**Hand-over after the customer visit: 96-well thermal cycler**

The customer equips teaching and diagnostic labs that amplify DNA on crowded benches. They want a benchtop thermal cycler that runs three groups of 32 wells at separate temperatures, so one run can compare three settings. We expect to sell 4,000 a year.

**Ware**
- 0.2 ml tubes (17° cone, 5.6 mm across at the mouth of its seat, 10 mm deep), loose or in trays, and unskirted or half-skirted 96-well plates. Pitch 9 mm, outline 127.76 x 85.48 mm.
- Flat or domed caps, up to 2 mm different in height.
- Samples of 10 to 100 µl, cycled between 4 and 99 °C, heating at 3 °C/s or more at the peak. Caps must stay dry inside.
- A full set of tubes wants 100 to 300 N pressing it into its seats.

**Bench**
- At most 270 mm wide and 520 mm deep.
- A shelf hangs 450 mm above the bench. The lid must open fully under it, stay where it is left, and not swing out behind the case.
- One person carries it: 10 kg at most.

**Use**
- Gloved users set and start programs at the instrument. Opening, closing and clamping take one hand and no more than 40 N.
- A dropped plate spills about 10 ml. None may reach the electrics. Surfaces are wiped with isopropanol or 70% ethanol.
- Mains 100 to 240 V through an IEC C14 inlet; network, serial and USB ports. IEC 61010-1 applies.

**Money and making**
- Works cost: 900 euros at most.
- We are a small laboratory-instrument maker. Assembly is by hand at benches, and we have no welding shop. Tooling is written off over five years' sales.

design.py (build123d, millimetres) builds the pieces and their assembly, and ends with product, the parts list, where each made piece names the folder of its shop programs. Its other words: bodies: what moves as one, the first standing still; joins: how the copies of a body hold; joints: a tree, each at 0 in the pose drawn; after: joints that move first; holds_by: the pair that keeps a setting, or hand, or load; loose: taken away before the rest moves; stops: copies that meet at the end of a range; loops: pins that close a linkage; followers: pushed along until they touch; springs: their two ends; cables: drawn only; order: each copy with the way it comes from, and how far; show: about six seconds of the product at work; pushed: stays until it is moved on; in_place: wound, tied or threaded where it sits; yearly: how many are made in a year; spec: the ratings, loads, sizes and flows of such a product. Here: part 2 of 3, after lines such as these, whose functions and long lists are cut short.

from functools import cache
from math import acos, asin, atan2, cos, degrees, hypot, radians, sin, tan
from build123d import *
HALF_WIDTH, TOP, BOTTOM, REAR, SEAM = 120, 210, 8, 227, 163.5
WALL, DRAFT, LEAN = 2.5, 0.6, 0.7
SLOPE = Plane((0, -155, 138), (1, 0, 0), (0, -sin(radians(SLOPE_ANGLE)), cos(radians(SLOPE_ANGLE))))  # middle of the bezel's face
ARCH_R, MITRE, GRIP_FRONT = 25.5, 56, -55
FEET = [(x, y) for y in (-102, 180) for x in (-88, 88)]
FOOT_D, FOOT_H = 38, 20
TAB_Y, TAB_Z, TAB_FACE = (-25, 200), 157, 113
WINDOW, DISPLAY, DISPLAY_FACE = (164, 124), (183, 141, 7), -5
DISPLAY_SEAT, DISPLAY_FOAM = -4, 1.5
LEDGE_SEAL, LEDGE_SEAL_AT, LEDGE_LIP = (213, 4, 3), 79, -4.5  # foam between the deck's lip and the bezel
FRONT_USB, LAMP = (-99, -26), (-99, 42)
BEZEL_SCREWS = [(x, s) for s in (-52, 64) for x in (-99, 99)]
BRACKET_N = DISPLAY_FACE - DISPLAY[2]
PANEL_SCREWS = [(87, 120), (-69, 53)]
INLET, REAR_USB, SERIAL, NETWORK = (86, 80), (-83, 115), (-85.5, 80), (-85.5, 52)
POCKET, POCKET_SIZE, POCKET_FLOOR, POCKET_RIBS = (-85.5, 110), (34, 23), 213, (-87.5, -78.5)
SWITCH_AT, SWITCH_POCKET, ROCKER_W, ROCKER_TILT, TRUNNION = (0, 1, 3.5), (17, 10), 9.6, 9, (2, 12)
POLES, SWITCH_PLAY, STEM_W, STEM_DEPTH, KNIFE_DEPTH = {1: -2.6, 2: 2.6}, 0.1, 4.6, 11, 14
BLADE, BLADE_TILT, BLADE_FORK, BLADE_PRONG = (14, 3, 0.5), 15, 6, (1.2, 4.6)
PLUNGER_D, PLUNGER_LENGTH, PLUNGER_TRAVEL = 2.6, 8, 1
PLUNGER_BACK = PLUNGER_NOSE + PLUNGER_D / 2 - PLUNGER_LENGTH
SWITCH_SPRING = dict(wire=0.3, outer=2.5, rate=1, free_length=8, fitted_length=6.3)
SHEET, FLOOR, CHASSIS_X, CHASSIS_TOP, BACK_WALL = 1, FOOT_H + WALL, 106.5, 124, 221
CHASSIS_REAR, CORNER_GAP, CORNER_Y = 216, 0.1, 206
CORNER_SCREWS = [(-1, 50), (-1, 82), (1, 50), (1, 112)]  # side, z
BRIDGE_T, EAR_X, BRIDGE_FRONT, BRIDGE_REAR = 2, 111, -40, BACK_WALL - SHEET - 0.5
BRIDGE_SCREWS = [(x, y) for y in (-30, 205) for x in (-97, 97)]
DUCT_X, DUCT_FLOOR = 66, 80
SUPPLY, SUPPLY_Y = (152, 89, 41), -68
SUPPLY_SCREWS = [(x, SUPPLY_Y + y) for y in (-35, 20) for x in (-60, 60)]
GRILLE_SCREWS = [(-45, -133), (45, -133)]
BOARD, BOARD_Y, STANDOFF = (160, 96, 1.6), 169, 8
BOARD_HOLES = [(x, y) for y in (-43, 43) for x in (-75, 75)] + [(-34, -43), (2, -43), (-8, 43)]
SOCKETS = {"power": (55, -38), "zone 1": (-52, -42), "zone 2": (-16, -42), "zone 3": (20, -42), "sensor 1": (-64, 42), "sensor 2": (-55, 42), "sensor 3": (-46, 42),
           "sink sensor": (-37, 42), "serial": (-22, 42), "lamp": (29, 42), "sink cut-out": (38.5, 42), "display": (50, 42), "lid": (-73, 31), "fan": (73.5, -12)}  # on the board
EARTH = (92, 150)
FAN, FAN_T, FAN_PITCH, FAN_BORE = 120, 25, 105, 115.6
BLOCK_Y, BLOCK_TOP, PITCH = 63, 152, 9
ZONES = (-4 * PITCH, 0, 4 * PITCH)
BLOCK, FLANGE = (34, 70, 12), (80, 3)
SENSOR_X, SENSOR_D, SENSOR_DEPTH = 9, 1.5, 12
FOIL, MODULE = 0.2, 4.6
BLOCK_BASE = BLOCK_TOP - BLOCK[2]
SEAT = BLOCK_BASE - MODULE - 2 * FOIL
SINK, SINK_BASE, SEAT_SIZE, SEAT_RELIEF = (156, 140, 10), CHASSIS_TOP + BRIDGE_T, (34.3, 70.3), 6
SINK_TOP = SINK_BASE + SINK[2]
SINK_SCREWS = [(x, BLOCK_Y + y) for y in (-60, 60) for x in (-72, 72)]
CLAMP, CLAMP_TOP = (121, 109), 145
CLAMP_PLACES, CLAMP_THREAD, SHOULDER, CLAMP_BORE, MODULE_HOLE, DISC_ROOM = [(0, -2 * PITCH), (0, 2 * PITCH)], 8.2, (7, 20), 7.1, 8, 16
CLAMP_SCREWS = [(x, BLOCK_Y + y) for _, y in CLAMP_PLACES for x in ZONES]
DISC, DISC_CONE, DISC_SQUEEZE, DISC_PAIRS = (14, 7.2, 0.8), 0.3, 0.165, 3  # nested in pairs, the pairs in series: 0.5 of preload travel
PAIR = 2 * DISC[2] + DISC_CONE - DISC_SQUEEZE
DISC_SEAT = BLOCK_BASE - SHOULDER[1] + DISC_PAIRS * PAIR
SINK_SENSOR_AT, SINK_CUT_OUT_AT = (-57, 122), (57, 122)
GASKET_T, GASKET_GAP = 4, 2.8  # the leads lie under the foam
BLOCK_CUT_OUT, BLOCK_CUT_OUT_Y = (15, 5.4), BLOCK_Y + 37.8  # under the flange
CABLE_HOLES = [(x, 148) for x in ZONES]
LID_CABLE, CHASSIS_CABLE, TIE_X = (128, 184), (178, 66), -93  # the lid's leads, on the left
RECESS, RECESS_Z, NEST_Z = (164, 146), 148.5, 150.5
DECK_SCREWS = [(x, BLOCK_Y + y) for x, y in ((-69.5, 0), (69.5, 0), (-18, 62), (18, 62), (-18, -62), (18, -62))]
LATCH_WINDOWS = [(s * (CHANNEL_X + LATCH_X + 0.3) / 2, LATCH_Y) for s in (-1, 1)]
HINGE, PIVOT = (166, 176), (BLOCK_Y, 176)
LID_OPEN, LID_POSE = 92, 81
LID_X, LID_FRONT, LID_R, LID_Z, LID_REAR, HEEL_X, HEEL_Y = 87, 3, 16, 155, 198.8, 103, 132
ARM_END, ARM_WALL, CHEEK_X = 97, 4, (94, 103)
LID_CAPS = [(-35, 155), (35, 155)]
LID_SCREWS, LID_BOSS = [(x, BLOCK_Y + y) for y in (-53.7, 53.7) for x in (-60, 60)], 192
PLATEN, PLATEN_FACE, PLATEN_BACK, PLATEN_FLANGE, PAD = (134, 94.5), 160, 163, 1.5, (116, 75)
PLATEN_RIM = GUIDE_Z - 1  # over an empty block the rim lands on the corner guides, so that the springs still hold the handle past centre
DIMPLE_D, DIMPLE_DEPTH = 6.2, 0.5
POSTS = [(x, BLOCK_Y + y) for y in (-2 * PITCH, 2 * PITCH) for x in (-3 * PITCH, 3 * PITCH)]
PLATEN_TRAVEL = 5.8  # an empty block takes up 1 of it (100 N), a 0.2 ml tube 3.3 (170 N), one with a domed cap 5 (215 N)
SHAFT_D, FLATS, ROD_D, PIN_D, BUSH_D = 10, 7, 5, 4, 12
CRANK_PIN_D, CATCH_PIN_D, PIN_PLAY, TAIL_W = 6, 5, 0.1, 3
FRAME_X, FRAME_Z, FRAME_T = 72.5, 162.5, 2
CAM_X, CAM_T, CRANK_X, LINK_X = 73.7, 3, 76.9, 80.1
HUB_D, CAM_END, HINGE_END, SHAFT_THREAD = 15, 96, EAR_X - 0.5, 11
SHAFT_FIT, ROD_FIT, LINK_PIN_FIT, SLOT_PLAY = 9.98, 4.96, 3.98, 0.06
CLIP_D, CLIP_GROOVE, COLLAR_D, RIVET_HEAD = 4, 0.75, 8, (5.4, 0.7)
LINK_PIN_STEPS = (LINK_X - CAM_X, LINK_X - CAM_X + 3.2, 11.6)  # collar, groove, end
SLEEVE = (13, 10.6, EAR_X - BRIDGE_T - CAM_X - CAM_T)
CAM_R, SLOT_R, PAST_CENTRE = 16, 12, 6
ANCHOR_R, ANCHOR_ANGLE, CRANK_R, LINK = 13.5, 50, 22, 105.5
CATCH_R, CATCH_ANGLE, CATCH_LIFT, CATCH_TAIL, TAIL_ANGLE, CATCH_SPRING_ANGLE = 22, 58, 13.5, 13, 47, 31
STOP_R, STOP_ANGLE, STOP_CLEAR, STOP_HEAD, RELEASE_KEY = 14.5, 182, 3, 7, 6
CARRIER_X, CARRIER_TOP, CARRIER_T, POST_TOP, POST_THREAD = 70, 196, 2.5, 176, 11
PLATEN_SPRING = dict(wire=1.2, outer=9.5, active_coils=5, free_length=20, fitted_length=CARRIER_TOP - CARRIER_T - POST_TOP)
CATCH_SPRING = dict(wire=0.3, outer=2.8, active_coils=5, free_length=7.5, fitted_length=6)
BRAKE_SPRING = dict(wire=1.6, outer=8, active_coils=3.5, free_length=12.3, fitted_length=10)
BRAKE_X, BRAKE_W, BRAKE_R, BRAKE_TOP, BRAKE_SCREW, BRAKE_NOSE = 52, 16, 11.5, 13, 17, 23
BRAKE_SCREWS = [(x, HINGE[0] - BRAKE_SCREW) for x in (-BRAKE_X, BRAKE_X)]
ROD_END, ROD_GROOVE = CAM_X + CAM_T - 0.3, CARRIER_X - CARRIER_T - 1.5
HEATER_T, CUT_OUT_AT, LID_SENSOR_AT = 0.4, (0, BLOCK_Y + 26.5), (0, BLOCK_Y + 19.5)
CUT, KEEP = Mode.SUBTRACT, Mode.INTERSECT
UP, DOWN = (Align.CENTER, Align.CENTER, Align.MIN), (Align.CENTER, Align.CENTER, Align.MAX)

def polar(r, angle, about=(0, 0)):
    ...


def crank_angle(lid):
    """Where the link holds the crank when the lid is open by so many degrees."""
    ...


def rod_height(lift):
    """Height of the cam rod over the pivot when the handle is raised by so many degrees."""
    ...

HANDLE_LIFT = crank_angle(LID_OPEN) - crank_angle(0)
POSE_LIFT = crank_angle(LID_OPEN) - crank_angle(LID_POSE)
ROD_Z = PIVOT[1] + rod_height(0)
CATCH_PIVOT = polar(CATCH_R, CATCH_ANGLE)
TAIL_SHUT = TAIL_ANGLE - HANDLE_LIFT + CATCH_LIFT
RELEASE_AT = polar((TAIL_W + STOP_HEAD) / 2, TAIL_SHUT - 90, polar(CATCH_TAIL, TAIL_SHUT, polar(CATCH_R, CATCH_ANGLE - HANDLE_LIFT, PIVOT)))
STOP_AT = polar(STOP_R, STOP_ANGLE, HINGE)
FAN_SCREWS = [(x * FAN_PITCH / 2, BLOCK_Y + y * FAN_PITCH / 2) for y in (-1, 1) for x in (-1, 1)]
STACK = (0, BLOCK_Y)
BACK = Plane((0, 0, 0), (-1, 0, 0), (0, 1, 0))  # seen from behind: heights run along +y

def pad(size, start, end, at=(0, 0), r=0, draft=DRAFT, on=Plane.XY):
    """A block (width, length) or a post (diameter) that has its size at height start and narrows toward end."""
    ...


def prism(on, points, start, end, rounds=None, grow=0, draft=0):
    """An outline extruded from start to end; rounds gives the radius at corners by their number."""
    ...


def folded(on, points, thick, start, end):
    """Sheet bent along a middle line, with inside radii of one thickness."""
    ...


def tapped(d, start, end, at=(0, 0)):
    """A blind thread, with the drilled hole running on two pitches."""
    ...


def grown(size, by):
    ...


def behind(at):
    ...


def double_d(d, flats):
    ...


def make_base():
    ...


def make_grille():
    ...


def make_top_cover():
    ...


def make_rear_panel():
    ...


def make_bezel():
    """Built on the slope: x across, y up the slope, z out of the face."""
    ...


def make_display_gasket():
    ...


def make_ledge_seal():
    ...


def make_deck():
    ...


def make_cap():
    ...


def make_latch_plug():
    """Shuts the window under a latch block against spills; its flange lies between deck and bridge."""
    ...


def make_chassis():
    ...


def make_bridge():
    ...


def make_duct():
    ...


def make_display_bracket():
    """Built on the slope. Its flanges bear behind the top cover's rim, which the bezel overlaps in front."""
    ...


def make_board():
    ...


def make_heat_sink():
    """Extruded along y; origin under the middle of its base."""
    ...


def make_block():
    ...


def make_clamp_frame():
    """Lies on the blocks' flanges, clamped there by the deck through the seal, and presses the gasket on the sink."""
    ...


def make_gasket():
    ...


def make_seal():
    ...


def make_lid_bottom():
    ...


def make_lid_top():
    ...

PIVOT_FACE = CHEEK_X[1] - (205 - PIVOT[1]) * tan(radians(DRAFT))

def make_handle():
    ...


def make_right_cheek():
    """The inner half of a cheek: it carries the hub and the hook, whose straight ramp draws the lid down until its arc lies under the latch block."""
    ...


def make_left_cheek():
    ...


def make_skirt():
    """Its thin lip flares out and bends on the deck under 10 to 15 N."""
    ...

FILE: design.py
def make_platen():
    """The pad stands 3 proud of the flange, clear of a plate's raised rim; the heater lies in the hollow behind it."""
    top = PLATEN_BACK + PLATEN_FLANGE
    with BuildPart() as platen:
        add([pad(PLATEN, PLATEN_BACK, end, STACK, 2, 1.5) for end in (PLATEN_RIM, top)])
        add([pad((2 * CARRIER_X - 0.6, 10), PLATEN_BACK, PLATEN_BACK - 2.2, (0, BLOCK_Y + y), 2, 1.5) for y in (-17, 17)])  # stop lugs
        hollow = pad(grown(PLATEN, -1.8), PLATEN_RIM, PLATEN_BACK, STACK, 1.5, 3)
        add([hollow.fillet(0.8, hollow.edges().group_by(Axis.Z)[-1]), pad(grown(PAD, -2), top, PLATEN_BACK, STACK, 6, 5)], mode=CUT)
        add([pad((6, 84), top, top - 1, (s * (PLATEN[0] / 2 + 1.5), BLOCK_Y), draft=10) for s in (-1, 1)], mode=CUT)  # clear of bushes and release nut
        with BuildSketch(Plane.XY.offset(PLATEN_FACE)) as face:
            with Locations(STACK):
                Rectangle(*PAD)
            chamfer(face.vertices(), 4.5)
        extrude(amount=PLATEN_BACK - PLATEN_FACE, taper=-3)
        with Locations(STACK), GridLocations(PITCH, PITCH, 12, 8):  # for domed caps
            add(pad(DIMPLE_D, PLATEN_FACE, PLATEN_FACE + DIMPLE_DEPTH, draft=40), mode=CUT)
        add([pad(4.8, PLATEN_FACE, PLATEN_FACE + 0.2, at, draft=0) for at in POSTS], mode=CUT)
        add([pad(10.6, PLATEN_BACK, POST_TOP, at, draft=2) for at in POSTS])
        fillet(platen.edges().filter_by(GeomType.CIRCLE).filter_by(lambda e: abs(e.radius - 5.3) < 0.01), 0.6)
        add([tapped(5, POST_TOP, POST_TOP - POST_THREAD, at) for at in POSTS], mode=CUT)
    return platen.part


def make_insulation():
    """One half; origin at the platen's middle."""
    with BuildPart() as sheet:
        add(pad((110, 27), 0, 3, (0, 20.5), 3, 0))
        add([pad((26, 14), 0, 3, (0, 24), 2, 0), *[pad(10.2, 0, 3, (x, y - BLOCK_Y), draft=0) for x, y in POSTS[2:]]], mode=CUT)
    return sheet.part


def make_lid_frame():
    x, z, low = FRAME_X - FRAME_T / 2, FRAME_Z + FRAME_T / 2, FRAME_Z + 2 * FRAME_T
    arm = [(44, low), (178, low), (178, 187), (150, 196), (100, 202), (56, 202), (54, TOP - WALL), (44, TOP - WALL)]
    with BuildPart() as frame:
        add(folded(BACK, [(-x, low + 1), (-x, z), (x, z), (x, low + 1)], FRAME_T, 123, 163))
        add([prism(Plane.YZ, arm, a, a + FRAME_T, dict.fromkeys((0, 1, 2, 6, 7), 2)) for a in (-FRAME_X, FRAME_X - FRAME_T)])
        with BuildSketch(Plane.YZ):
            with Locations(PIVOT, HINGE):
                Circle(BUSH_D / 2)
            with Locations(STOP_AT):
                Circle(2.7)
            with Locations(RELEASE_AT):  # set on the hinged lid, so that the catch lets go with the pivot 3 mm high
                SlotOverall(5.8, 4.2, rotation=TAIL_SHUT - 90)
            SlotCenterPoint((BLOCK_Y, ROD_Z + 3), (BLOCK_Y, ROD_Z + 6.5), ROD_D + 0.2)
        extrude(amount=FRAME_X, both=True, mode=CUT)
        add(pad(8, 0, -FRAME_X, LID_CABLE, draft=0, on=Plane.YZ), mode=CUT)
        add([pad(5.4, FRAME_Z, low, at, draft=0) for at in LID_CAPS + BRAKE_SCREWS], mode=CUT)
    return frame.part


def make_carrier():
    x, z, low = CARRIER_X - CARRIER_T / 2, CARRIER_TOP - CARRIER_T / 2, PLATEN_BACK + PLATEN_TRAVEL
    with BuildPart() as carrier:
        add(folded(BACK, [(-x, low), (-x, z), (x, z), (x, low)], CARRIER_T, BLOCK_Y - 32, BLOCK_Y + 32))
        add([pad((2 * FRAME_X, 14), low, PIVOT[1] + 7, (0, BLOCK_Y + y), draft=0) for y in (-32, 32)], mode=CUT)  # clear of the release nut
        add([pad(6.6, z - 2, z + 2, at, draft=0) for at in POSTS], mode=CUT)
        with BuildSketch(Plane.YZ):
            with Locations((BLOCK_Y, ROD_Z)):
                Circle(ROD_D / 2)
            with Locations((BLOCK_Y, PIVOT[1] - 9.5)):  # forks, guided on the bushes
                SlotCenterToCenter(20, BUSH_D + 0.3, rotation=90)
        extrude(amount=FRAME_X, both=True, mode=CUT)
    return carrier.part


def cam_slot():
    """Middles of the slot's two ends: handle flush, just past centre, and handle raised."""
    return [polar(rod_height(lift), 90 + lift) for lift in (0, HANDLE_LIFT)]


def make_cam():
    a, b = cam_slot()
    lug = CATCH_ANGLE + degrees(asin((CATCH_PIN_D / 2 + 2.1) / CATCH_R))
    with BuildPart() as cam:
        with BuildSketch():
            Circle(CAM_R)
            SlotArc(Edge.make_line(a, b), 14)
            Polygon(polar(10, lug), polar(26, lug), polar(26, lug + 12), polar(15, 110), align=None)  # driven by the catch's boss
            Polygon(polar(13.8, 20.8), polar(18.5, 17.8), polar(17.5, 43), polar(13.8, 31), align=None, mode=CUT)
            SlotArc(Edge.make_line(a, b), ROD_D + SLOT_PLAY, mode=CUT)
            add(double_d(SHAFT_D + 0.1, FLATS + 0.1), mode=CUT)
        extrude(amount=CAM_T)
    return cam.part


def spring_seat(start, end):
    return prism(Plane.XY.rotated((0, 0, CATCH_SPRING_ANGLE)), [(19.5, -1.5), (25.5, -1.5), (25.5, 1.5), (19.5, 1.5)], start, end)


def make_crank():
    pin = polar(CRANK_R, crank_angle(LID_OPEN))
    with BuildPart() as crank:
        with BuildSketch():
            Polygon((0, 0), polar(27.6, CATCH_SPRING_ANGLE - 8), polar(28, CATCH_SPRING_ANGLE + 8), polar(27, CATCH_ANGLE + 8), pin, align=None)
            Circle(11.5)
            SlotArc(Edge.make_line((0, 0), pin), 11)
            Circle(HUB_D / 2 + 0.1, mode=CUT)
        extrude(amount=3)
        add([pad(CRANK_PIN_D - PIN_PLAY, 3, 6.6, pin), pad(CATCH_PIN_D - PIN_PLAY, 0, -3.9, CATCH_PIVOT)])
        add(pad(2.6, 6.6, 2, pin), mode=CUT)
        add(pad((3, 5.6), 0, -3, (25.9, 0), draft=0, on=Plane.XY.rotated((0, 0, CATCH_SPRING_ANGLE))) - spring_seat(-4, 0))
    return crank.part


def make_catch():
    tail = polar(CATCH_TAIL + 0.8, TAIL_ANGLE, CATCH_PIVOT)
    with BuildPart() as catch:
        with BuildSketch():
            Polygon(polar(14, 21.5), polar(18.5, 18.5), polar(20.6, 22), polar(20.8, 39), polar(25.5, 54), polar(18.5, 55), polar(17.4, 41), polar(14, 30), align=None)
            SlotArc(Edge.make_line(CATCH_PIVOT, tail), TAIL_W)
            with Locations(CATCH_PIVOT):
                Circle(CATCH_PIN_D / 2 + 2)
                Circle(CATCH_PIN_D / 2, mode=CUT)
        extrude(amount=CAM_T)
        add(spring_seat(0, CAM_T), mode=CUT)
    return catch.part


def make_link():
    with BuildPart() as link:
        with BuildSketch():
            SlotArc(Edge.make_three_point_arc((0, 0), (LINK / 2, 7), (LINK, 0)), 7)  # bowed over the hinge
            for x, d in ((0, CRANK_PIN_D), (LINK, ROD_D)):
                with Locations((x, 0)):
                    Circle(d / 2 + 3)
                    Circle(d / 2, mode=CUT)
        extrude(amount=CAM_T)
    return link.part


def make_anchor():
    """Keyed to the fixed hinge shaft. The head of the lid's stop screw meets one horn when the lid is open, and stays clear of the other."""
    half = degrees(asin(STOP_HEAD / 2 / STOP_R))
    shut, opened = STOP_ANGLE + half + STOP_CLEAR, STOP_ANGLE - LID_OPEN - half
    with BuildPart() as anchor:
        with BuildSketch():
            Circle(17)
            with Locations(polar(ANCHOR_R, ANCHOR_ANGLE)):
                Circle(4.6)
                Circle(PIN_D / 2, mode=CUT)
            Polygon((0, 0), polar(40, opened), polar(40, (opened + shut) / 2), polar(40, shut), align=None, mode=CUT)
            Circle(10.5)
            add(double_d(SHAFT_D + 0.1, FLATS + 0.1), mode=CUT)
        extrude(amount=CAM_T)
    return anchor.part


def make_link_pin(tail=RIVET_HEAD):
    collar, groove, end = LINK_PIN_STEPS
    with BuildPart() as pin:
        add([pad(tail[0], 0, -tail[1], draft=0), pad(LINK_PIN_FIT, 0, CAM_T, draft=0), pad(COLLAR_D, CAM_T, collar, draft=0), pad(ROD_FIT, collar, end, draft=0)])
        add(ring(COLLAR_D, CLIP_D, CLIP_GROOVE, groove), mode=CUT)
    return pin.part


def keyed_shaft(end, thread):
    with BuildPart() as shaft:
        Cylinder(SHAFT_FIT / 2, 2 * end)
        with BuildSketch(Plane.XZ), GridLocations(FLATS + 10, 2 * (CAM_X + 25), 2, 2):
            Rectangle(10, 50)
        extrude(amount=SHAFT_D, both=True, mode=CUT)
        add([tapped(thread, s * end, s * (end - SHAFT_THREAD)) for s in (-1, 1)], mode=CUT)
    return shaft.part


def make_cam_shaft():
    return keyed_shaft(CAM_END, 3)


def make_hinge_shaft():
    return keyed_shaft(HINGE_END, 4)


def make_cam_rod():
    with BuildPart() as rod:
        Cylinder(ROD_FIT / 2, 2 * ROD_END)
        add([pad(6, s * ROD_GROOVE, s * (ROD_GROOVE + CLIP_GROOVE), draft=0) - pad(CLIP_D, -ROD_END, ROD_END, draft=0) for s in (-1, 1)], mode=CUT)
    return rod.part


def make_sleeve():
    return ring(*SLEEVE)


def brake_outline():
    return prism(Plane.XY, [(-BRAKE_NOSE, -BRAKE_R), (BRAKE_R, -BRAKE_R), (BRAKE_R, BRAKE_TOP), (-BRAKE_NOSE, BRAKE_TOP)], 0, BRAKE_W, {0: 1, 1: 9, 2: 9, 3: 1})


def make_brake():
    """A slit block that a sprung screw draws tight on the hinge shaft."""
    with BuildPart() as brake:
        add(brake_outline())
        add([pad(SHAFT_D, 0, BRAKE_W, draft=0), pad((BRAKE_NOSE, 3), 0, BRAKE_W, (-BRAKE_NOSE / 2, 0), draft=0)], mode=CUT)
        add(pad(4.5, -BRAKE_R, BRAKE_TOP, (BRAKE_SCREW, BRAKE_W / 2), draft=0, on=BACK), mode=CUT)
    return brake.part


def coil(spring):
    return ring(spring["outer"], spring["outer"] - 2 * spring["wire"], spring["fitted_length"])


def make_platen_spring():
    return coil(PLATEN_SPRING)


def make_brake_spring():
    return coil(BRAKE_SPRING)


def make_catch_spring():
    return coil(CATCH_SPRING)


# ---------------------------------------------------------------- bought parts


def ring(outer, inner, high, start=0):
    return pad(outer, start, start + high, draft=0) - pad(inner, start, start + high, draft=0)


@cache
def screw(kind, d, length):
    """Head on z = 0, shank toward -z."""
    head, high, key = {"pan": {2.9: (5.5, 2.4, 0), 3: (5.6, 2.4, 0), 4: (8, 3.1, 0)}, "button": {4: (7.6, 2.2, 2.5), 6: (10.5, 3.3, 4)},
                       "socket": {4: (STOP_HEAD, 4, 3)}, "sunk": {3: (6.72, 0, 2)}}[kind][d]
    with BuildPart() as bolt:
        Cylinder(d / 2, length, align=DOWN)
        if kind == "sunk":
            Cone(d / 2, head / 2, (head - d) / 2, align=DOWN)
        else:
            Cylinder(head / 2, high, align=UP)
            fillet(bolt.edges().sort_by(Axis.Z)[-1], high * (0.1 if kind == "socket" else 0.6))
        with BuildSketch(Plane.XY.offset(high)):
            if key:
                RegularPolygon(key / 2, 6, major_radius=False)
            else:
                Rectangle(head / 2, d / 4)
                Rectangle(d / 4, head / 2)
        extrude(amount=-0.4 * d, mode=CUT)
    return bolt.part


def hexagon(flats, high):
    return extrude(RegularPolygon(flats / 2, 6, major_radius=False), high)


def lock_nut():
    return hexagon(7, 3) + pad(6.6, 3, 5, draft=8) - Cylinder(2, 10)


def flange_nut():
    return hexagon(7, 4.6) + ring(10, 4, 0.8) - Cylinder(2, 10)


def clinch_nut(d):
    body, high, shank = {4: (7.9, 2, 5.4), 6: (11, 4, 8.7)}[d]
    return ring(body, d, high) + ring(shank, d, 0.9, -0.9)


def e_clip():
    return ring(9, CLIP_D, 0.7) - pad((3.3, 6), 0, 0.7, (0, -3), draft=0)


def grommet(hole, bore, panel):
    return ring(hole + 3, bore, panel + 3, -panel - 1.5) - ring(hole + 4, hole, panel, -panel)


def earth_tag():
    return ring(8, 4.3, 0.75) + pad((4, 2.8), 0, 0.75, (5, 0), draft=0) + pad(3.3, 6.2, 11, (0, 1.65), draft=0, on=Plane.YZ)


def cable_tie():
    """Closed round the sleeve and the three leads that lie on it."""
    r = SLEEVE[0] / 2
    strap = pad(2 * r + 2, 0, 2.5, draft=0) + pad((7.4, 6), 0, 2.5, (0, r - 0.2), 1.8, 0) + pad((4.5, 4), -1, 3.5, (0, -r - 2.2), draft=0)
    return strap - pad(2 * r, -1, 4, draft=0) - pad((5.4, 4), 0, 2.5, (0, r - 0.2), 0.8, 0)


def disc_spring():
    """As squeezed; the outer edge stands on z = 0."""
    (outer, inner, thick), cone = DISC, DISC_CONE - DISC_SQUEEZE
    return revolve(Plane.XZ * Polygon((inner / 2, cone), (outer / 2, 0), (outer / 2, thick), (inner / 2, thick + cone), align=None))


def clamp_screw():
    """The shoulder's end lies on z = 0."""
    d, length = SHOULDER
    return pad(5, -7, 0, draft=0) + pad(d - 0.02, 0, length, draft=0) + pad(11, length, length + 2.7, draft=0) - pad((12, 1.2), length + 1.4, length + 3, draft=0)


def pierced(high):
    """A Peltier module or one of its foils."""
    return pad(BLOCK[:2], 0, high, draft=0) - [pad(MODULE_HOLE, 0, high, at, draft=0) for at in CLAMP_PLACES]


def shoulder_screw():
    return pad(5, -9.5, 0, draft=0) + pad(5.98, 0, 20, draft=0) + pad(10, 20, 24.5, draft=0) - Pos(0, 0, 22.1) * hexagon(3, 2.4)


def foot():
    with BuildPart() as rubber:
        Cone(16, FOOT_D / 2, FOOT_H, align=UP)
        fillet(rubber.edges().sort_by(Axis.Z)[0], 1.9)
        add([pad(6.4, 0, FOOT_H, draft=0), pad(13, 0, FOOT_H - 5.6, draft=0)], mode=CUT)
    return rubber.part


def snap_in(flange, high, hole, depth, panel=SHEET):
    """A panel part: its flange stands on z = 0, its body and two snaps go through the panel below."""
    with BuildPart() as body:
        add([pad(flange, 0, high, r=0.8, draft=0), pad(grown(hole, -0.1), 0, -depth, r=1, draft=0)])
        for s in (-1, 1):
            add(prism(Plane.XZ, [(s * (hole[0] / 2 - 0.2), -panel - 0.05), (s * (hole[0] / 2 + 0.5), -panel - 0.05), (s * (hole[0] / 2 - 0.2), -panel - 5)], -2, 2))
    return body.part


def switch_hollows():
    """About the rocker's pivot: its bearings, the well whose walls stop its stem, and a bay for each blade."""
    x, low = STEM_W / 2 / cos(radians(ROCKER_TILT)), STEM_DEPTH + 0.5
    flare, side, reach = x + low * tan(radians(ROCKER_TILT)), SWITCH_POCKET[1] / 2, TRUNNION[1] / 2 + SWITCH_PLAY
    end, top, floor = BLADE[0] / 2 + SWITCH_PLAY, BLADE_PRONG[1] + 1.4 - KNIFE_DEPTH, -KNIFE_DEPTH - BLADE[0] / 2 * sin(radians(BLADE_TILT))
    bay = [(-end, top), (-end, floor), (-1, floor), (0, -KNIFE_DEPTH), (1, floor), (end, floor), (end, top)]
    with BuildPart() as hollows:
        add(pad(TRUNNION[0] + SWITCH_PLAY, -reach, reach, draft=0, on=Plane.XZ))
        add(prism(Plane.XZ, [(-x, 0), (-flare, -low), (flare, -low), (x, 0)], -side, side))
        add([prism(Plane.XZ, bay, s * (POLES[2] - BLADE[1] / 2 - SWITCH_PLAY), s * ROCKER_W / 2) for s in (-1, 1)])
    return hollows.part


def inlet():
    """IEC C14, with the switch and the fuse holder above it."""
    with BuildPart() as body:
        add(snap_in((32, 58), 5, (28, 54), 22))
        add(prism(Plane.XY, [(-12.3, -9.5), (-12.3, -21), (-7.3, -26), (7.3, -26), (12.3, -21), (12.3, -9.5)], -11.5, 5), mode=CUT)
        add([pad((2, 4), -11.5, tip, (x, y), draft=0) for x, y, tip in ((-7, -15.7, 0.5), (7, -15.7, 0.5), (0, -19.7, 3.5))])  # earth makes first
        add([pad((0.8, 4.8), -22, -30, at, draft=0) for at in ((-7, 2), (7, 2), (0, -19.7))])
        add([pad(SWITCH_POCKET, 5, -3, SWITCH_AT[:2], draft=0), pad((27, 17), 5, 4, (0, 18), draft=0) - pad((26, 16), 5, 4, (0, 18), draft=0), pad((9, 4), 5, 4, (0, 18.5), draft=0)], mode=CUT)
        add(Pos(SWITCH_AT) * switch_hollows(), mode=CUT)
    return body.part


def rocker():
    """Turns on two trunnions; its stem has a bore for each spring and plunger."""
    with BuildPart() as key:
        add(prism(Plane.XZ, [(-7.6, 3), (0, 1.8), (7.6, 3), (7.2, -3), (-7.2, -3)], -ROCKER_W / 2, ROCKER_W / 2))
        add([pad((STEM_W, ROCKER_W), 0, -STEM_DEPTH, draft=0), pad(TRUNNION[0], -TRUNNION[1] / 2, TRUNNION[1] / 2, draft=0, on=Plane.XZ)])
        add([pad(PLUNGER_D + SWITCH_PLAY, SWITCH_SPRING["fitted_length"] - PLUNGER_BACK, -STEM_DEPTH, (0, y), draft=0) for y in POLES.values()], mode=CUT)
    return key.part


def switch_plunger():
    """Its spring bears on z = 0; the round nose runs greased on the blade."""
    with BuildPart() as plunger:
        Cylinder(PLUNGER_D / 2, PLUNGER_LENGTH - PLUNGER_D / 2, align=DOWN)
        with Locations((0, 0, PLUNGER_D / 2 - PLUNGER_LENGTH)):
            Sphere(PLUNGER_D / 2)
    return plunger.part


def contact_blade():
    """Rocks on the knife edge under its middle. The fork on its outer edge straddles the rocker's stem, which so parts even a stuck contact."""
    (_, width, thick), (prong, high) = BLADE, BLADE_PRONG
    with BuildPart() as blade:
        Box(*BLADE, align=UP)
        with Locations((0, (width + thick) / 2)), GridLocations(BLADE_FORK + prong, 0, 2, 1):
            Box(prong, thick, high, align=UP)
    return blade.part


def mains_plug():
    nose = prism(Plane.XY, [(-12, -9.8), (-12, -20.9), (-7.2, -25.7), (7.2, -25.7), (12, -20.9), (12, -9.8)], -11.5, 6)
    return nose - [pad((2, 4), -11.5, 4, at, draft=0) for at in ((-7, -15.7), (7, -15.7), (0, -19.7))] + pad((28, 19), 6, 34, (0, -17.7), 4, 5) + pad(12, 34, 54, (0, -17.7), draft=4)


def usb_socket():
    return snap_in((17, 9), 1.5, (15, 7.5), 15) - (pad((12.5, 5.2), 1.5, -8, draft=0) - pad((11, 1.8), 1, -8, (0, 1.2), draft=0))


def network_socket():
    return snap_in((16.5, 17.5), 5, (15, 16), 20) - pad((11.8, 7), 5, -9, (0, -2), draft=0) - pad((6, 4), 5, -9, (0, 3), draft=0)


def serial_plug():
    """DE-9; its flange lies behind the wall."""
    with BuildPart() as plug:
        add([pad((31, 12.5), -SHEET, -SHEET - 5, r=1, draft=0), pad((19, 10), -SHEET - 5, -13, r=2, draft=0)])
        for grow, start, mode in ((0, -SHEET, Mode.ADD), (-0.5, 0.5, CUT)):
            add(prism(Plane.XY, [(-9.2, 4.5), (-7.6, -4.5), (7.6, -4.5), (9.2, 4.5)], start, 5, dict.fromkeys(range(4), 2.5), grow), mode=mode)
        add([pad(1, 0, 4.5, (2.77 * (k - (n - 1) / 2), y), draft=0) for n, y in ((5, 1.42), (4, -1.42)) for k in range(n)])
        add([pad(3, 0, -7, (x, 0), draft=0) for x in (-12.5, 12.5)], mode=CUT)
    return plug.part


def supply():
    w, l, h = SUPPLY
    with BuildPart() as case:
        add([pad((w, l - 15), 0, h, (0, -7.5), draft=0), pad((70, 15), 0, 26, (35, l / 2 - 7.5), draft=0)])
        add([pad(6.5, 26, 28.5, (6.5 + 9.5 * k, l / 2 - 7.5), draft=0) for k in range(7)])  # -V, -V, +V, +V, earth, N, L
        add([pad((4, 60), h, h - 1, (8 * k, -7.5), 1.9, 0) for k in range(-8, 9)], mode=CUT)
        add([pad(4, 0, 6, (x, y - SUPPLY_Y), draft=0) for x, y in SUPPLY_SCREWS], mode=CUT)
    return case.part


def fan_frame():
    """Blows toward +z."""
    with BuildPart() as frame:
        add([pad((FAN, FAN), z, z + 4, r=6, draft=0) for z in (0, FAN_T - 4)] + [pad(FAN - 0.4, 0, FAN_T, draft=0)])
        add([pad(FAN_BORE, 0, FAN_T, draft=0), *[pad(4.3, 0, FAN_T, (x, y - BLOCK_Y), draft=0) for x, y in FAN_SCREWS]], mode=CUT)
        add([pad(size, FAN_T - 3.4, FAN_T, draft=0) for size in (42, (FAN_BORE + 1, 4.4), (4.4, FAN_BORE + 1))])
    return frame.part


def fan_rotor():
    with BuildPart() as rotor:
        add(pad(42, 0.5, FAN_T - 3.8, draft=0))
        with Locations((0, 0, 11)), PolarLocations(37, 7):
            Box(36, 26, 1.5, rotation=(40, 0, 0))
    return rotor.part


def heater():
    return pad((110, 69), 0, HEATER_T, r=5, draft=0) - [pad(12.5, 0, 1, (x, y - BLOCK_Y), draft=0) for x, y in POSTS]


# ---------------------------------------------------------------- placing


def swing(about, angle):
    return Pos(0, *about) * Rot(angle, 0, 0) * Pos(0, -about[0], -about[1])


def facing(at, way):
    return Location(Plane(at, z_dir=way))


def across(x, at, turn=0):
    """For flat pieces of the lid's mechanism, which stand on a plane of constant x."""
    return Location(Plane.YZ.offset(x)) * Location(at, turn)


def on_back(at, y):
    return Location(BACK.offset(y)) * Pos(*behind(at))


def spot(place, *at):
    return list((place * Pos(*at)).position)


LID = swing(HINGE, -LID_POSE)
HANDLE = LID * swing(PIVOT, -POSE_LIFT)
CARRIED = LID * Pos(0, 0, rod_height(POSE_LIFT) - rod_height(0))
FACE, CRANK, MAINS = Location(SLOPE), HANDLE * across(CRANK_X, PIVOT), on_back(INLET, BACK_WALL)
ANCHOR_PIN, CRANK_PIN = polar(ANCHOR_R, ANCHOR_ANGLE, HINGE), spot(CRANK, *polar(CRANK_R, crank_angle(LID_OPEN)), 0)[1:]
LINK_ANGLE = degrees(atan2(ANCHOR_PIN[1] - CRANK_PIN[1], ANCHOR_PIN[0] - CRANK_PIN[0]))
CATCH_SPRING_SEAT = CRANK * Rot(0, 0, CATCH_SPRING_ANGLE) * facing((19.5, 0, -1.6), (1, 0, 0))
SWITCH = MAINS * Pos(SWITCH_AT)
ROCKER, SEE_SAW = SWITCH * Rot(0, ROCKER_TILT, 0), SWITCH * Pos(0, 0, -KNIFE_DEPTH) * Rot(0, -BLADE_TILT, 0)
PLUNGERS = {k: ROCKER * Pos(0, y, -PLUNGER_BACK) for k, y in POLES.items()}
BOARD_Z, HEATER_Z, SIDES, UNDER = FLOOR + STANDOFF, PLATEN_BACK + HEATER_T, (-1, 1), (0, 0, -1)
PLATES_X, ARM_INSIDE = (-CAM_X - CAM_T, CAM_X), FRAME_X - FRAME_T
WASHER, CORNER_FACE = 0.8, CHASSIS_X + CORNER_GAP + SHEET
DISCS = [(DISC_SEAT - k * PAIR - n * DISC[2] - (PAIR - DISC[2]) * (k % 2), (0, 0, 1 if k % 2 else -1)) for k in range(DISC_PAIRS) for n in (0, 1)]
BRAKE_SEAT = HINGE[1] + BRAKE_TOP + WASHER

if __name__ == "__main__":
    block, cap, cam, anchor, brake, sleeve, insulation = make_block(), make_cap(), make_cam(), make_anchor(), make_brake(), make_sleeve(), make_insulation()
    disc, foil, plug = disc_spring(), pierced(FOIL), make_latch_plug()
    washer, bush = ring(9, 4.3, WASHER), ring(BUSH_D + 0.04, SHAFT_D + 0.05, 7, -6) + ring(18, SHAFT_D + 0.05, 1)
    assembly = Compound(children=[
        make_chassis(),  # Chassis-1
        *[Pos(*at, FLOOR + SHEET) * clinch_nut(6) for at in FEET],  # Foot nut
        *[Pos(*at, FLOOR + SHEET) * clinch_nut(4) for at in GRILLE_SCREWS],  # Grille nut
        *[facing((*at, CHASSIS_TOP - SHEET), UNDER) * clinch_nut(4) for at in BRIDGE_SCREWS],  # Bridge nut
        *[on_back(at, BACK_WALL - SHEET) * Rot(180, 0, 0) * clinch_nut(4) for at in PANEL_SCREWS],  # Panel nut
        *[facing((s * (CHASSIS_X - SHEET), CORNER_Y, z), (-s, 0, 0)) * clinch_nut(4) for s, z in CORNER_SCREWS],  # Corner nut
        *[facing((s * CORNER_FACE, CORNER_Y, z), (s, 0, 0)) * screw("pan", 4, 6) for s, z in CORNER_SCREWS],  # Corner screw
        facing((-CHASSIS_X, *CHASSIS_CABLE), (-1, 0, 0)) * grommet(16, 12, SHEET),  # Chassis grommet-1
        *[Pos(x, BOARD_Y + y, FLOOR) * ring(4.2, 3, STANDOFF) for x, y in BOARD_HOLES],  # Standoff
        Pos(*EARTH, FLOOR) * Cylinder(2, 12, align=UP),  # Earth stud-1
        Location((*EARTH, FLOOR + SHEET), 90) * earth_tag(),  # Earth tag-1
        Pos(*EARTH, FLOOR + SHEET + 0.75) * lock_nut(),  # Earth nut-1
        Pos(0, SUPPLY_Y, FLOOR + SHEET) * supply(),  # Power supply-1
        *[facing((*at, FLOOR), UNDER) * screw("pan", 4, 6) for at in SUPPLY_SCREWS],  # Supply screw
        Pos(0, BOARD_Y, BOARD_Z) * make_board(),  # Control board-1
        *[Pos(x, BOARD_Y + y, BOARD_Z + BOARD[2]) * screw("pan", 3, 6) for x, y in BOARD_HOLES],  # Board screw
        MAINS * inlet(),  # Mains inlet-1
        ROCKER * rocker(),  # Switch rocker-1
        *[place * coil(SWITCH_SPRING) for place in PLUNGERS.values()],  # Switch spring
        *[place * switch_plunger() for place in PLUNGERS.values()],  # Switch plunger
        *[SEE_SAW * Location((0, y), 180 * (y < 0)) * contact_blade() for y in POLES.values()],  # Contact blade
        MAINS * mains_plug(),  # Mains plug-1
        on_back(NETWORK, BACK_WALL) * network_socket(),  # Network socket-1
        on_back(SERIAL, BACK_WALL) * serial_plug(),  # Serial plug-1
        *[on_back(SERIAL, BACK_WALL) * Pos(s * 12.5, 0) * (hexagon(4.75, 5) - pad(2.8, 5, 1, draft=0) + Cylinder(1.5, 6, align=DOWN)) for s in SIDES],  # Jack screw
        make_bridge(),  # Bridge-1
        *[Pos(*at, SINK_BASE) * screw("pan", 4, 8) for at in BRIDGE_SCREWS],  # Bridge screw
        make_duct(),  # Duct-1
        *[Pos(*at, SINK_BASE) * grommet(12, 8, BRIDGE_T) for at in CABLE_HOLES],  # Bridge grommet
        *[Pos(*at, DUCT_FLOOR + SHEET) * grommet(12, 8, SHEET) for at in CABLE_HOLES],  # Duct grommet
        *[Pos(*at, DUCT_FLOOR + SHEET) * clinch_nut(4) for at in FAN_SCREWS],  # Fan nut
        Pos(*STACK, DUCT_FLOOR - FAN_T) * fan_frame(),  # Fan frame-1
        Pos(*STACK, DUCT_FLOOR - FAN_T) * fan_rotor(),  # Fan rotor-1
        *[facing((*at, DUCT_FLOOR - FAN_T), UNDER) * screw("pan", 4, 30) for at in FAN_SCREWS],  # Fan screw
        Pos(*STACK, SINK_BASE) * make_heat_sink(),  # Heat sink-1
        *[facing((*at, CHASSIS_TOP - SHEET), UNDER) * screw("pan", 4, 12) for at in SINK_SCREWS],  # Sink screw
        *[Pos(x, BLOCK_Y, z) * foil for z in (SEAT, BLOCK_BASE - FOIL) for x in ZONES],  # Graphite foil
        *[Pos(x, BLOCK_Y, SEAT + FOIL) * pierced(MODULE) for x in ZONES],  # Peltier module
        *[Pos(x, BLOCK_Y, BLOCK_BASE) * block for x in ZONES],  # Sample block
        *[on_back((x + SENSOR_X, BLOCK_BASE + FLANGE[1] / 2), BLOCK_Y + FLANGE[0] / 2) * Cylinder(0.72, SENSOR_DEPTH - 1, align=DOWN) for x in ZONES],  # Block sensor
        *[Pos(x, BLOCK_CUT_OUT_Y, BLOCK_BASE) * pad(BLOCK_CUT_OUT, 0, -2.4, r=1, draft=0) for x in ZONES],  # Block cut-out
        Pos(*STACK, SINK_TOP + GASKET_GAP - GASKET_T) * make_gasket(),  # Gasket-1
        make_clamp_frame(),  # Clamp frame-1
        *[facing((*at, z), way) * disc for z, way in DISCS for at in CLAMP_SCREWS],  # Clamp spring
        *[facing((*at, BLOCK_BASE), UNDER) * clamp_screw() for at in CLAMP_SCREWS],  # Clamp screw
        pad((10, 4), SINK_TOP, SINK_TOP + 1.5, SINK_SENSOR_AT, draft=0),  # Sink sensor-1
        pad((15, 7), SINK_TOP, SINK_TOP + 3.5, SINK_CUT_OUT_AT, 1.5, 0),  # Sink cut-out-1
        Pos(*STACK, CLAMP_TOP) * make_seal(),  # Block seal-1
        make_deck(),  # Deck-1
        *[Pos(*at, SINK_BASE) * plug for at in LATCH_WINDOWS],  # Latch plug

        FACE * Pos(0, LEDGE_SEAL_AT, LEDGE_LIP) * make_ledge_seal(),  # Ledge seal-1
        *[Pos(*at, SINK_TOP + WALL) * screw("pan", 3, 8) for at in DECK_SCREWS],  # Deck screw
        *[Pos(*at, RECESS_Z) * cap for at in DECK_SCREWS],  # Deck cap
        across(0, HINGE) * make_hinge_shaft(),  # Hinge shaft-1
        *[across(x, HINGE) * anchor for x in PLATES_X],  # Anchor
        *[facing((s * (CAM_X + CAM_T), *HINGE), (s, 0, 0)) * sleeve for s in SIDES],  # Sleeve
        across(TIE_X, HINGE) * cable_tie(),  # Cable tie-1
        *[facing((s * EAR_X, *HINGE), (s, 0, 0)) * ring(12, 4.3, 1) for s in SIDES],  # Hinge washer
        *[facing((s * (EAR_X + 1), *HINGE), (s, 0, 0)) * screw("button", 4, 10) for s in SIDES],  # Hinge screw
        across(CAM_X, ANCHOR_PIN) * make_link_pin(),  # Link pin-1
        across(LINK_X, CRANK_PIN, LINK_ANGLE) * make_link(),  # Link-1
        across(LINK_X + 3.22, ANCHOR_PIN) * e_clip(),  # Link clip-1
        LID * make_lid_frame(),  # Lid frame-1
        *[LID * facing((s * FRAME_X, *at), (s, 0, 0)) * bush for at in (HINGE, PIVOT) for s in SIDES],  # Bush
        *[LID * facing((s * ARM_INSIDE, *STOP_AT), (-s, 0, 0)) * clinch_nut(4) for s in SIDES],  # Stop nut
        *[LID * Pos(*at, FRAME_Z + FRAME_T) * clinch_nut(4) for at in LID_CAPS],  # Frame nut
        *[LID * facing((*at, FRAME_Z), UNDER) * clinch_nut(4) for at in BRAKE_SCREWS],  # Brake nut
        *[LID * facing((s * FRAME_X, *STOP_AT), (s, 0, 0)) * screw("socket", 4, 6) for s in SIDES],  # Stop screw
        LID * across(FRAME_X, RELEASE_AT) * screw("socket", 4, 8),  # Release screw-1
        LID * facing((ARM_INSIDE, *RELEASE_AT), (-1, 0, 0)) * flange_nut(),  # Release nut-1
        LID * facing((-FRAME_X, *LID_CABLE), (-1, 0, 0)) * grommet(8, 5, FRAME_T),  # Lid grommet-1
        *[LID * across(s * BRAKE_X - BRAKE_W / 2, HINGE) * brake for s in SIDES],  # Brake
        *[LID * Pos(*at, BRAKE_SEAT - WASHER) * washer for at in BRAKE_SCREWS],  # Brake washer
        *[LID * Pos(*at, BRAKE_SEAT) * make_brake_spring() for at in BRAKE_SCREWS],  # Brake spring
        *[LID * Pos(*at, BRAKE_SEAT + BRAKE_SPRING["fitted_length"]) * screw("socket", 4, 40) for at in BRAKE_SCREWS],  # Brake screw
        LID * make_lid_bottom(),  # Lid bottom-1
        *[LID * facing((*at, FRAME_Z - 2), UNDER) * screw("button", 4, 6) for at in LID_CAPS],  # Frame screw
        *[LID * facing((*at, LID_Z), UNDER) * cap for at in LID_CAPS],  # Lid cap
        LID * make_lid_top(),  # Lid top-1
        *[LID * facing((*at, LID_BOSS - 2), UNDER) * screw("pan", 2.9, 9.5) for at in LID_SCREWS],  # Lid screw
        LID * make_skirt(),  # Skirt-1
        HANDLE * across(0, PIVOT) * make_cam_shaft(),  # Cam shaft-1
        *[HANDLE * across(x, PIVOT) * cam for x in PLATES_X],  # Cam
        HANDLE * make_left_cheek(),  # Left cheek-1
        HANDLE * make_right_cheek(),  # Right cheek-1
        HANDLE * make_handle(),  # Handle-1
        *[HANDLE * facing((s * (PIVOT_FACE - 0.44), *PIVOT), (s, 0, 0)) * screw("sunk", 3, 16) for s in SIDES],  # Handle screw
        CRANK * make_crank(),  # Crank-1
        HANDLE * across(CAM_X, PIVOT) * make_catch(),  # Catch-1
        CATCH_SPRING_SEAT * make_catch_spring(),  # Catch spring-1
        CARRIED * make_carrier(),  # Carrier-1
        CARRIED * across(0, (BLOCK_Y, ROD_Z)) * make_cam_rod(),  # Cam rod-1
        *[CARRIED * across(s * (ROD_GROOVE + CLIP_GROOVE / 2) - 0.35, (BLOCK_Y, ROD_Z), 90) * e_clip() for s in SIDES],  # Rod clip
        CARRIED * make_platen(),  # Platen-1
        CARRIED * Pos(*STACK, PLATEN_BACK) * heater(),  # Lid heater-1
        *[CARRIED * Location((*STACK, HEATER_Z), turn) * insulation for turn in (0, 180)],  # Insulation
        CARRIED * pad((20, 8), HEATER_Z, HEATER_Z + 4, CUT_OUT_AT, 1.5, 0),  # Cut-out-1
        CARRIED * pad((10, 4), HEATER_Z, HEATER_Z + 1.5, LID_SENSOR_AT, draft=0),  # Lid sensor-1
        *[CARRIED * Pos(*at, POST_TOP) * make_platen_spring() for at in POSTS],  # Platen spring
        *[CARRIED * Pos(*at, POST_TOP) * shoulder_screw() for at in POSTS],  # Shoulder screw
        make_top_cover(),  # Top cover-1
        *[facing((s * TAB_FACE, y, TAB_Z), (s, 0, 0)) * washer for y in TAB_Y for s in SIDES],  # Cover washer
        *[facing((s * (TAB_FACE + WASHER), y, TAB_Z), (s, 0, 0)) * screw("button", 4, 6) for y in TAB_Y for s in SIDES],  # Cover screw
        FACE * make_bezel(),  # Bezel-1
        FACE * Pos(0, 0, DISPLAY_SEAT - DISPLAY_FOAM) * make_display_gasket(),  # Display gasket-1
        FACE * pad(DISPLAY[:2], BRACKET_N, DISPLAY_FACE, draft=0),  # Touch display-1
        FACE * make_display_bracket(),  # Display bracket-1
        *[FACE * facing((*at, BRACKET_N - SHEET), UNDER) * screw("pan", 2.9, 9.5) for at in BEZEL_SCREWS],  # Bezel screw
        FACE * Pos(*LAMP) * snap_in((8.4, 8.4), 0.6, (7, 7), 9, WALL),  # Status lamp-1
        FACE * Location((*FRONT_USB, -1.5), 90) * usb_socket(),  # USB socket-1
        on_back(REAR_USB, POCKET_FLOOR) * usb_socket(),  # USB socket-2
        make_base(),  # Base-1
        make_grille(),  # Grille-1
        *[facing((*at, FLOOR - WALL), UNDER) * screw("pan", 4, 8) for at in GRILLE_SCREWS],  # Grille screw
        *[Pos(*at) * foot() for at in FEET],  # Foot
        *[facing((*at, FOOT_H - 5.6), UNDER) * screw("button", 6, 16) for at in FEET],  # Foot screw
        make_rear_panel(),  # Rear panel-1
        *[on_back(at, BACK_WALL + 2) * screw("pan", 4, 8) for at in PANEL_SCREWS],  # Panel screw
    ])


def each(name, count):
    return [f"{name}-{k + 1}" for k in range(count)]


def made(folder, material, finish, **more):
    return {"folder": folder, "material": material, "finish": finish, **more}


def unit(name, material, finish, grams, **more):
    return {"bought": name, "material": material, "finish": finish, "grams": grams, **more}


def thread(male, d, pitch, at, start, end):
    return {"male": male, "d": d, "pitch": pitch, "from": [*at, start], "to": [*at, end]}


def turned(place, way):
    return list(Vector(spot(place, *way)) - place.position)


def put(copies, way=(0, 0, 1), travel=40, place=Pos()):
    return {"put": copies.split(", ") if isinstance(copies, str) else copies, "from": turned(place, way), "travel": travel}


def from_sides(left, right, travel=40):
    return put(left, NX, travel), put(right, X, travel)


def group(name, *steps):
    return {"group": name, "steps": steps}


def cable(d, colour, *points):
    """Points are (x, y, z) on the frame, or (x, y, z, body) in the shut lid."""
    places = [Vector(spot({"lid": LID, "platen": CARRIED}[p[3]], *p[:3]) if len(p) > 3 else p) for p in points]
    ways = [(places[min(k + 1, len(places) - 1)] - places[max(k - 1, 0)]).normalized() for k in range(len(places))]
    return {"d": d, "finish": colour + " rubber", "through": [[(*p, "frame")[3], list(at), list(way)] for p, at, way in zip(points, places, ways)]}


def socket(name, aside=0):
    """A lead's last two points, down into its socket on the board."""
    x, y = SOCKETS[name]
    return [(x + aside, BOARD_Y + y, BOARD_Z + high) for high in (24, BOARD[2] + 1)]


def power_terminal(aside):
    """A lead's last two points, in at the front of the board's screw terminal."""
    x, y = SOCKETS["power"]
    return [(x + aside, BOARD_Y + y - before, BOARD_Z + high) for before, high in ((15, 11), (6, 7))]


def terminal(k):
    return [(6.5 + 9.5 * k, SUPPLY_Y + SUPPLY[1] / 2 + y, FLOOR + SHEET + z) for y, z in ((-7.5, 28.5), (6, 28))]


def down_the_duct(x, out, aside, behind_by=0, along=(113, 127, 136)):
    """Along the sink and down through both grommets."""
    y = CABLE_HOLES[0][1] + behind_by
    return [*[(x + out, at, SINK_TOP + 1) for at in along], *[(x + aside, y, z) for z in (SINK_BASE + 2, DUCT_FLOOR + 4, DUCT_FLOOR - 5)]]


def out_of_the_lid(k):
    """Through the frame's grommet, in a loop to the tie on the fixed sleeve, along it over the bridge's ear, and down to the board."""
    (y, z), (wall_y, wall_z), dy, top = LID_CABLE, CHASSIS_CABLE, 1.65 * k, HINGE[1] + SLEEVE[0] / 2 + 0.9
    return [(-45, 108 + dy, 170, "platen"), (-52, y - 2 + dy, z - 3, "lid"), (-66, y + dy, z, "lid"), (-77, y + dy, z, "lid"), (-86, y + 14 + dy, z + 3, "lid"),
            *[(x, HINGE[0] + dy, top + up) for x, up in ((-84, 5), (TIE_X, 0), (-103, 0), (-EAR_X, 0.4))], (-114.5, wall_y - 3 + dy, top - 4), (-113, wall_y + dy, 160),
            (-112, wall_y + dy, wall_z + 20), *[(x, wall_y + dy, wall_z) for x in (-CHASSIS_X, -95)], *socket("lid", 1.5 * k)]


def to_the_display(x, *points):
    return cable(3.5, "grey", *points, spot(FACE, x, -10, -30), spot(FACE, x, 0, BRACKET_N))


WHITE, COVER, ZINC, STEEL = "#f1f0e8 plastic", "PC-ABS V0", "zinc steel", "galvanised steel DX51D"
INLET_NAME = "IEC inlet with two-pole switch and fuse, C14, 10 A, snap-in, rocker 5 N, with springs of {rate} N/mm, free length {free_length}".format(**SWITCH_SPRING)
FAN_NAME = "brushless DC fan 120 x 120 x 25, 24 V 6 W"
MODULE_END, LEAD_Z = BLOCK_Y + BLOCK[1] / 2, SEAT + 2.5
X, Y, Z, NX, NY = (1, 0, 0), (0, 1, 0), (0, 0, 1), (-1, 0, 0), (0, -1, 0)
PLATEN_JOINT, GRIP, UNDER_GRIP = turned(LID, Z), spot(HANDLE, 0, GRIP_FRONT + 12, TOP), spot(HANDLE, 0, GRIP_FRONT + 5, TOP - ARM_WALL)
CLAMPING = [*each("Platen spring", 4), ["Right cheek-1", "Deck-1"], "tubes under the platen", "grease in the cam slots"]
LID_NUTS = [*each("Stop nut", 2), *each("Frame nut", 2), *each("Brake nut", 2)]
FRICTION = [["Brake-1", "Hinge shaft-1"], ["Brake-2", "Hinge shaft-1"], *each("Brake spring", 2)]
CLICKS = {k: [f"Switch plunger-{k}", f"Contact blade-{k}"] for k in POLES}

product = {
    "name": "96-well thermal cycler",
    "yearly": 4000,
    "pieces": {
        "Base": made("base", COVER, WHITE),
        "Grille": made("grille", COVER, WHITE),
        "Top cover": made("top_cover", COVER, WHITE),
        "Rear panel": made("rear_panel", COVER, WHITE),
        "Bezel": made("bezel", COVER, "#3a3a42 plastic"),
        "Deck": made("deck", "PBT-GF30 V0", "#3d444c plastic"),
        "Deck cap": made("cap", "TPE", "#565d64 plastic"),
        "Lid cap": made("cap", "TPE", WHITE),
        "Latch plug": made("latch_plug", "TPE", "#3d444c plastic"),
        "Lid bottom": made("lid_bottom", COVER, WHITE),
        "Lid top": made("lid_top", COVER, WHITE),
        "Handle": made("handle", COVER, WHITE),
        "Left cheek": made("left_cheek", "acetal (POM)", WHITE),
        "Right cheek": made("right_cheek", "acetal (POM)", WHITE),
        "Crank": made("crank", "PA6-GF30", "black plastic"),
        "Catch": made("catch", "stainless steel 420", "stainless steel"),
        "Brake": made("brake", "acetal (POM)", "black plastic"),
        "Clamp frame": made("clamp_frame", "PPS-GF40", "black plastic"),
        "Block seal": made("seal", "silicone", "black rubber"),
        "Skirt": made("skirt", "silicone", "black rubber"),
        "Gasket": made("gasket", "foam", "black foam"),
        "Display gasket": made("display_gasket", "foam", "black foam"),
        "Ledge seal": made("ledge_seal", "foam", "black foam"),
        "Insulation": made("insulation", "silicone", "#a5482f rubber"),
        "Platen": made("platen", "aluminium A380", "#bfc1c4 paint"),
        "Sample block": made("block", "aluminium 6061-T6", "anodised aluminium"),
        "Heat sink": made("heat_sink", "aluminium 6063-T6", "aluminium"),
        "Chassis": made("chassis", STEEL, ZINC),
        "Bridge": made("bridge", STEEL, ZINC),
        "Duct": made("duct", STEEL, ZINC),
        "Display bracket": made("display_bracket", STEEL, ZINC),
        "Lid frame": made("lid_frame", STEEL, ZINC),
        "Carrier": made("carrier", STEEL, ZINC),
        "Cam": made("cam", "stainless steel 420", "stainless steel"),
        "Anchor": made("anchor", STEEL, ZINC),
        "Link": made("link", STEEL, ZINC),
        "Link pin": made("link_pin", "stainless steel 304", "stainless steel", set=True),
        "Cam shaft": made("cam_shaft", "stainless steel 303", "stainless steel"),
        "Hinge shaft": made("hinge_shaft", "stainless steel 303", "stainless steel"),
        "Cam rod": made("cam_rod", "stainless steel 420", "stainless steel"),
        "Sleeve": made("sleeve", "aluminium 6063-T6", "aluminium"),
        "Platen spring": made("platen_spring", "spring steel", "steel"),
        "Brake spring": made("brake_spring", "spring steel", "steel"),
        "Catch spring": made("catch_spring", "spring steel", "steel"),
        "Control board": made("board", "FR4", "green"),
        **{name: {"bought": size} for size, names in {
            "CLINCH M6": ["Foot nut"], "CLINCH M4": ["Grille nut", "Bridge nut", "Panel nut", "Corner nut", "Fan nut", "Stop nut", "Frame nut", "Brake nut"],
            "STANDOFF M3x8": ["Standoff"], "STUD M4x12": ["Earth stud"], "ISO10511 M4": ["Earth nut"], "ISO7089 M4": ["Brake washer", "Cover washer"],
            "ISO7045 M3x6": ["Board screw"], "ISO7045 M3x8": ["Deck screw"], "ISO7045 M4x6": ["Supply screw", "Corner screw"], "ISO7045 M4x12": ["Sink screw"],
            "ISO7045 M4x8": ["Bridge screw", "Grille screw", "Panel screw"], "ISO7380 M4x6": ["Frame screw", "Cover screw"], "ISO7380 M4x10": ["Hinge screw"],
            "ISO7045 M4x30": ["Fan screw"], "ISO7380 M6x16": ["Foot screw"], "ISO4762 M4x8": ["Release screw"], "ISO4762 M4x6": ["Stop screw"],
            "ISO4762 M4x40": ["Brake screw"], "ISO10642 M3x16": ["Handle screw"], "TAPPING 2.9x9.5": ["Lid screw", "Bezel screw"],
            "DIN6799 4": ["Link clip", "Rod clip"]}.items() for name in names},
        # Handle, hinge, stop, brake, clamp and shoulder screws go in with thread-locking compound, which has no join here
        "Clamp spring": unit("disc spring DIN 2093 A, 14 x 7.2 x 0.8, 797 N", "spring steel", "blackened steel", 0.7),
        "Clamp screw": unit("slotted shoulder screw 7 x 20, M5, DIN 923, A2", "stainless steel", "stainless steel", 9, threads=[thread(True, 5, 0.8, (0, 0), -1, -7)]),
        "Release nut": unit("serrated flange nut M4, class 8, zinc plated", "steel", "zinc steel", 1.5, threads=[thread(False, 4, 0.7, (0, 0), 0, 4.6)]),
        "Cable tie": unit("cable tie 2.5 x 100, nylon, 80 N", "PA6", "white plastic", 0.2, flexible=True),
        "Hinge washer": unit("large washer ISO7093 M4, 12 x 1", "steel", "zinc steel", 0.8),
        "Shoulder screw": unit("shoulder screw 6 x 20, M5, ISO 7379, 12.9", "alloy steel", "blackened steel", 8, threads=[thread(True, 5, 0.8, (0, 0), -2.4, -9.5)]),
        "Bush": unit("flanged plain bush 10 x 12 x 7, flange 18, plastic", "acetal (POM)", "dark grey plastic", 0.6),
        "Foot": unit("instrument foot 38 x 20 for an M6 screw, with moulded-in washer", "rubber", "black rubber", 22),
        "Bridge grommet": unit("rubber grommet for a 12 mm hole, 12 x 8, 2 mm panel", "rubber", "black rubber", 0.8, flexible=True),
        "Duct grommet": unit("rubber grommet for a 12 mm hole, 12 x 8, 1 mm panel", "rubber", "black rubber", 0.7, flexible=True),
        "Lid grommet": unit("rubber grommet for an 8 mm hole, 8 x 5, 2 mm panel", "rubber", "black rubber", 0.4, flexible=True),
        "Chassis grommet": unit("rubber grommet for a 16 mm hole, 16 x 12, 1 mm panel", "rubber", "black rubber", 1, flexible=True),
        "Earth tag": unit("crimp ring terminal M4, bare, 0.5-1.5 mm2", "copper, tinned", "tin", 0.6),
        "Power supply": unit("compact fan-cooled power supply 100-240 V to 24 V 600 W, 152 x 89 x 41", "aluminium", "aluminium", 840,
                             threads=[thread(False, 4, 0.7, (x, y - SUPPLY_Y), 0, 6) for x, y in SUPPLY_SCREWS]),
        "Mains inlet": unit(INLET_NAME, "PA6 V0", "black plastic", 32),
        "Switch rocker": unit(INLET_NAME, "PA6 V0", "black plastic", 1),
        "Switch spring": unit(INLET_NAME, "spring steel", "steel", 0.04),
        "Switch plunger": unit(INLET_NAME, "PA6 V0", "white plastic", 0.05),
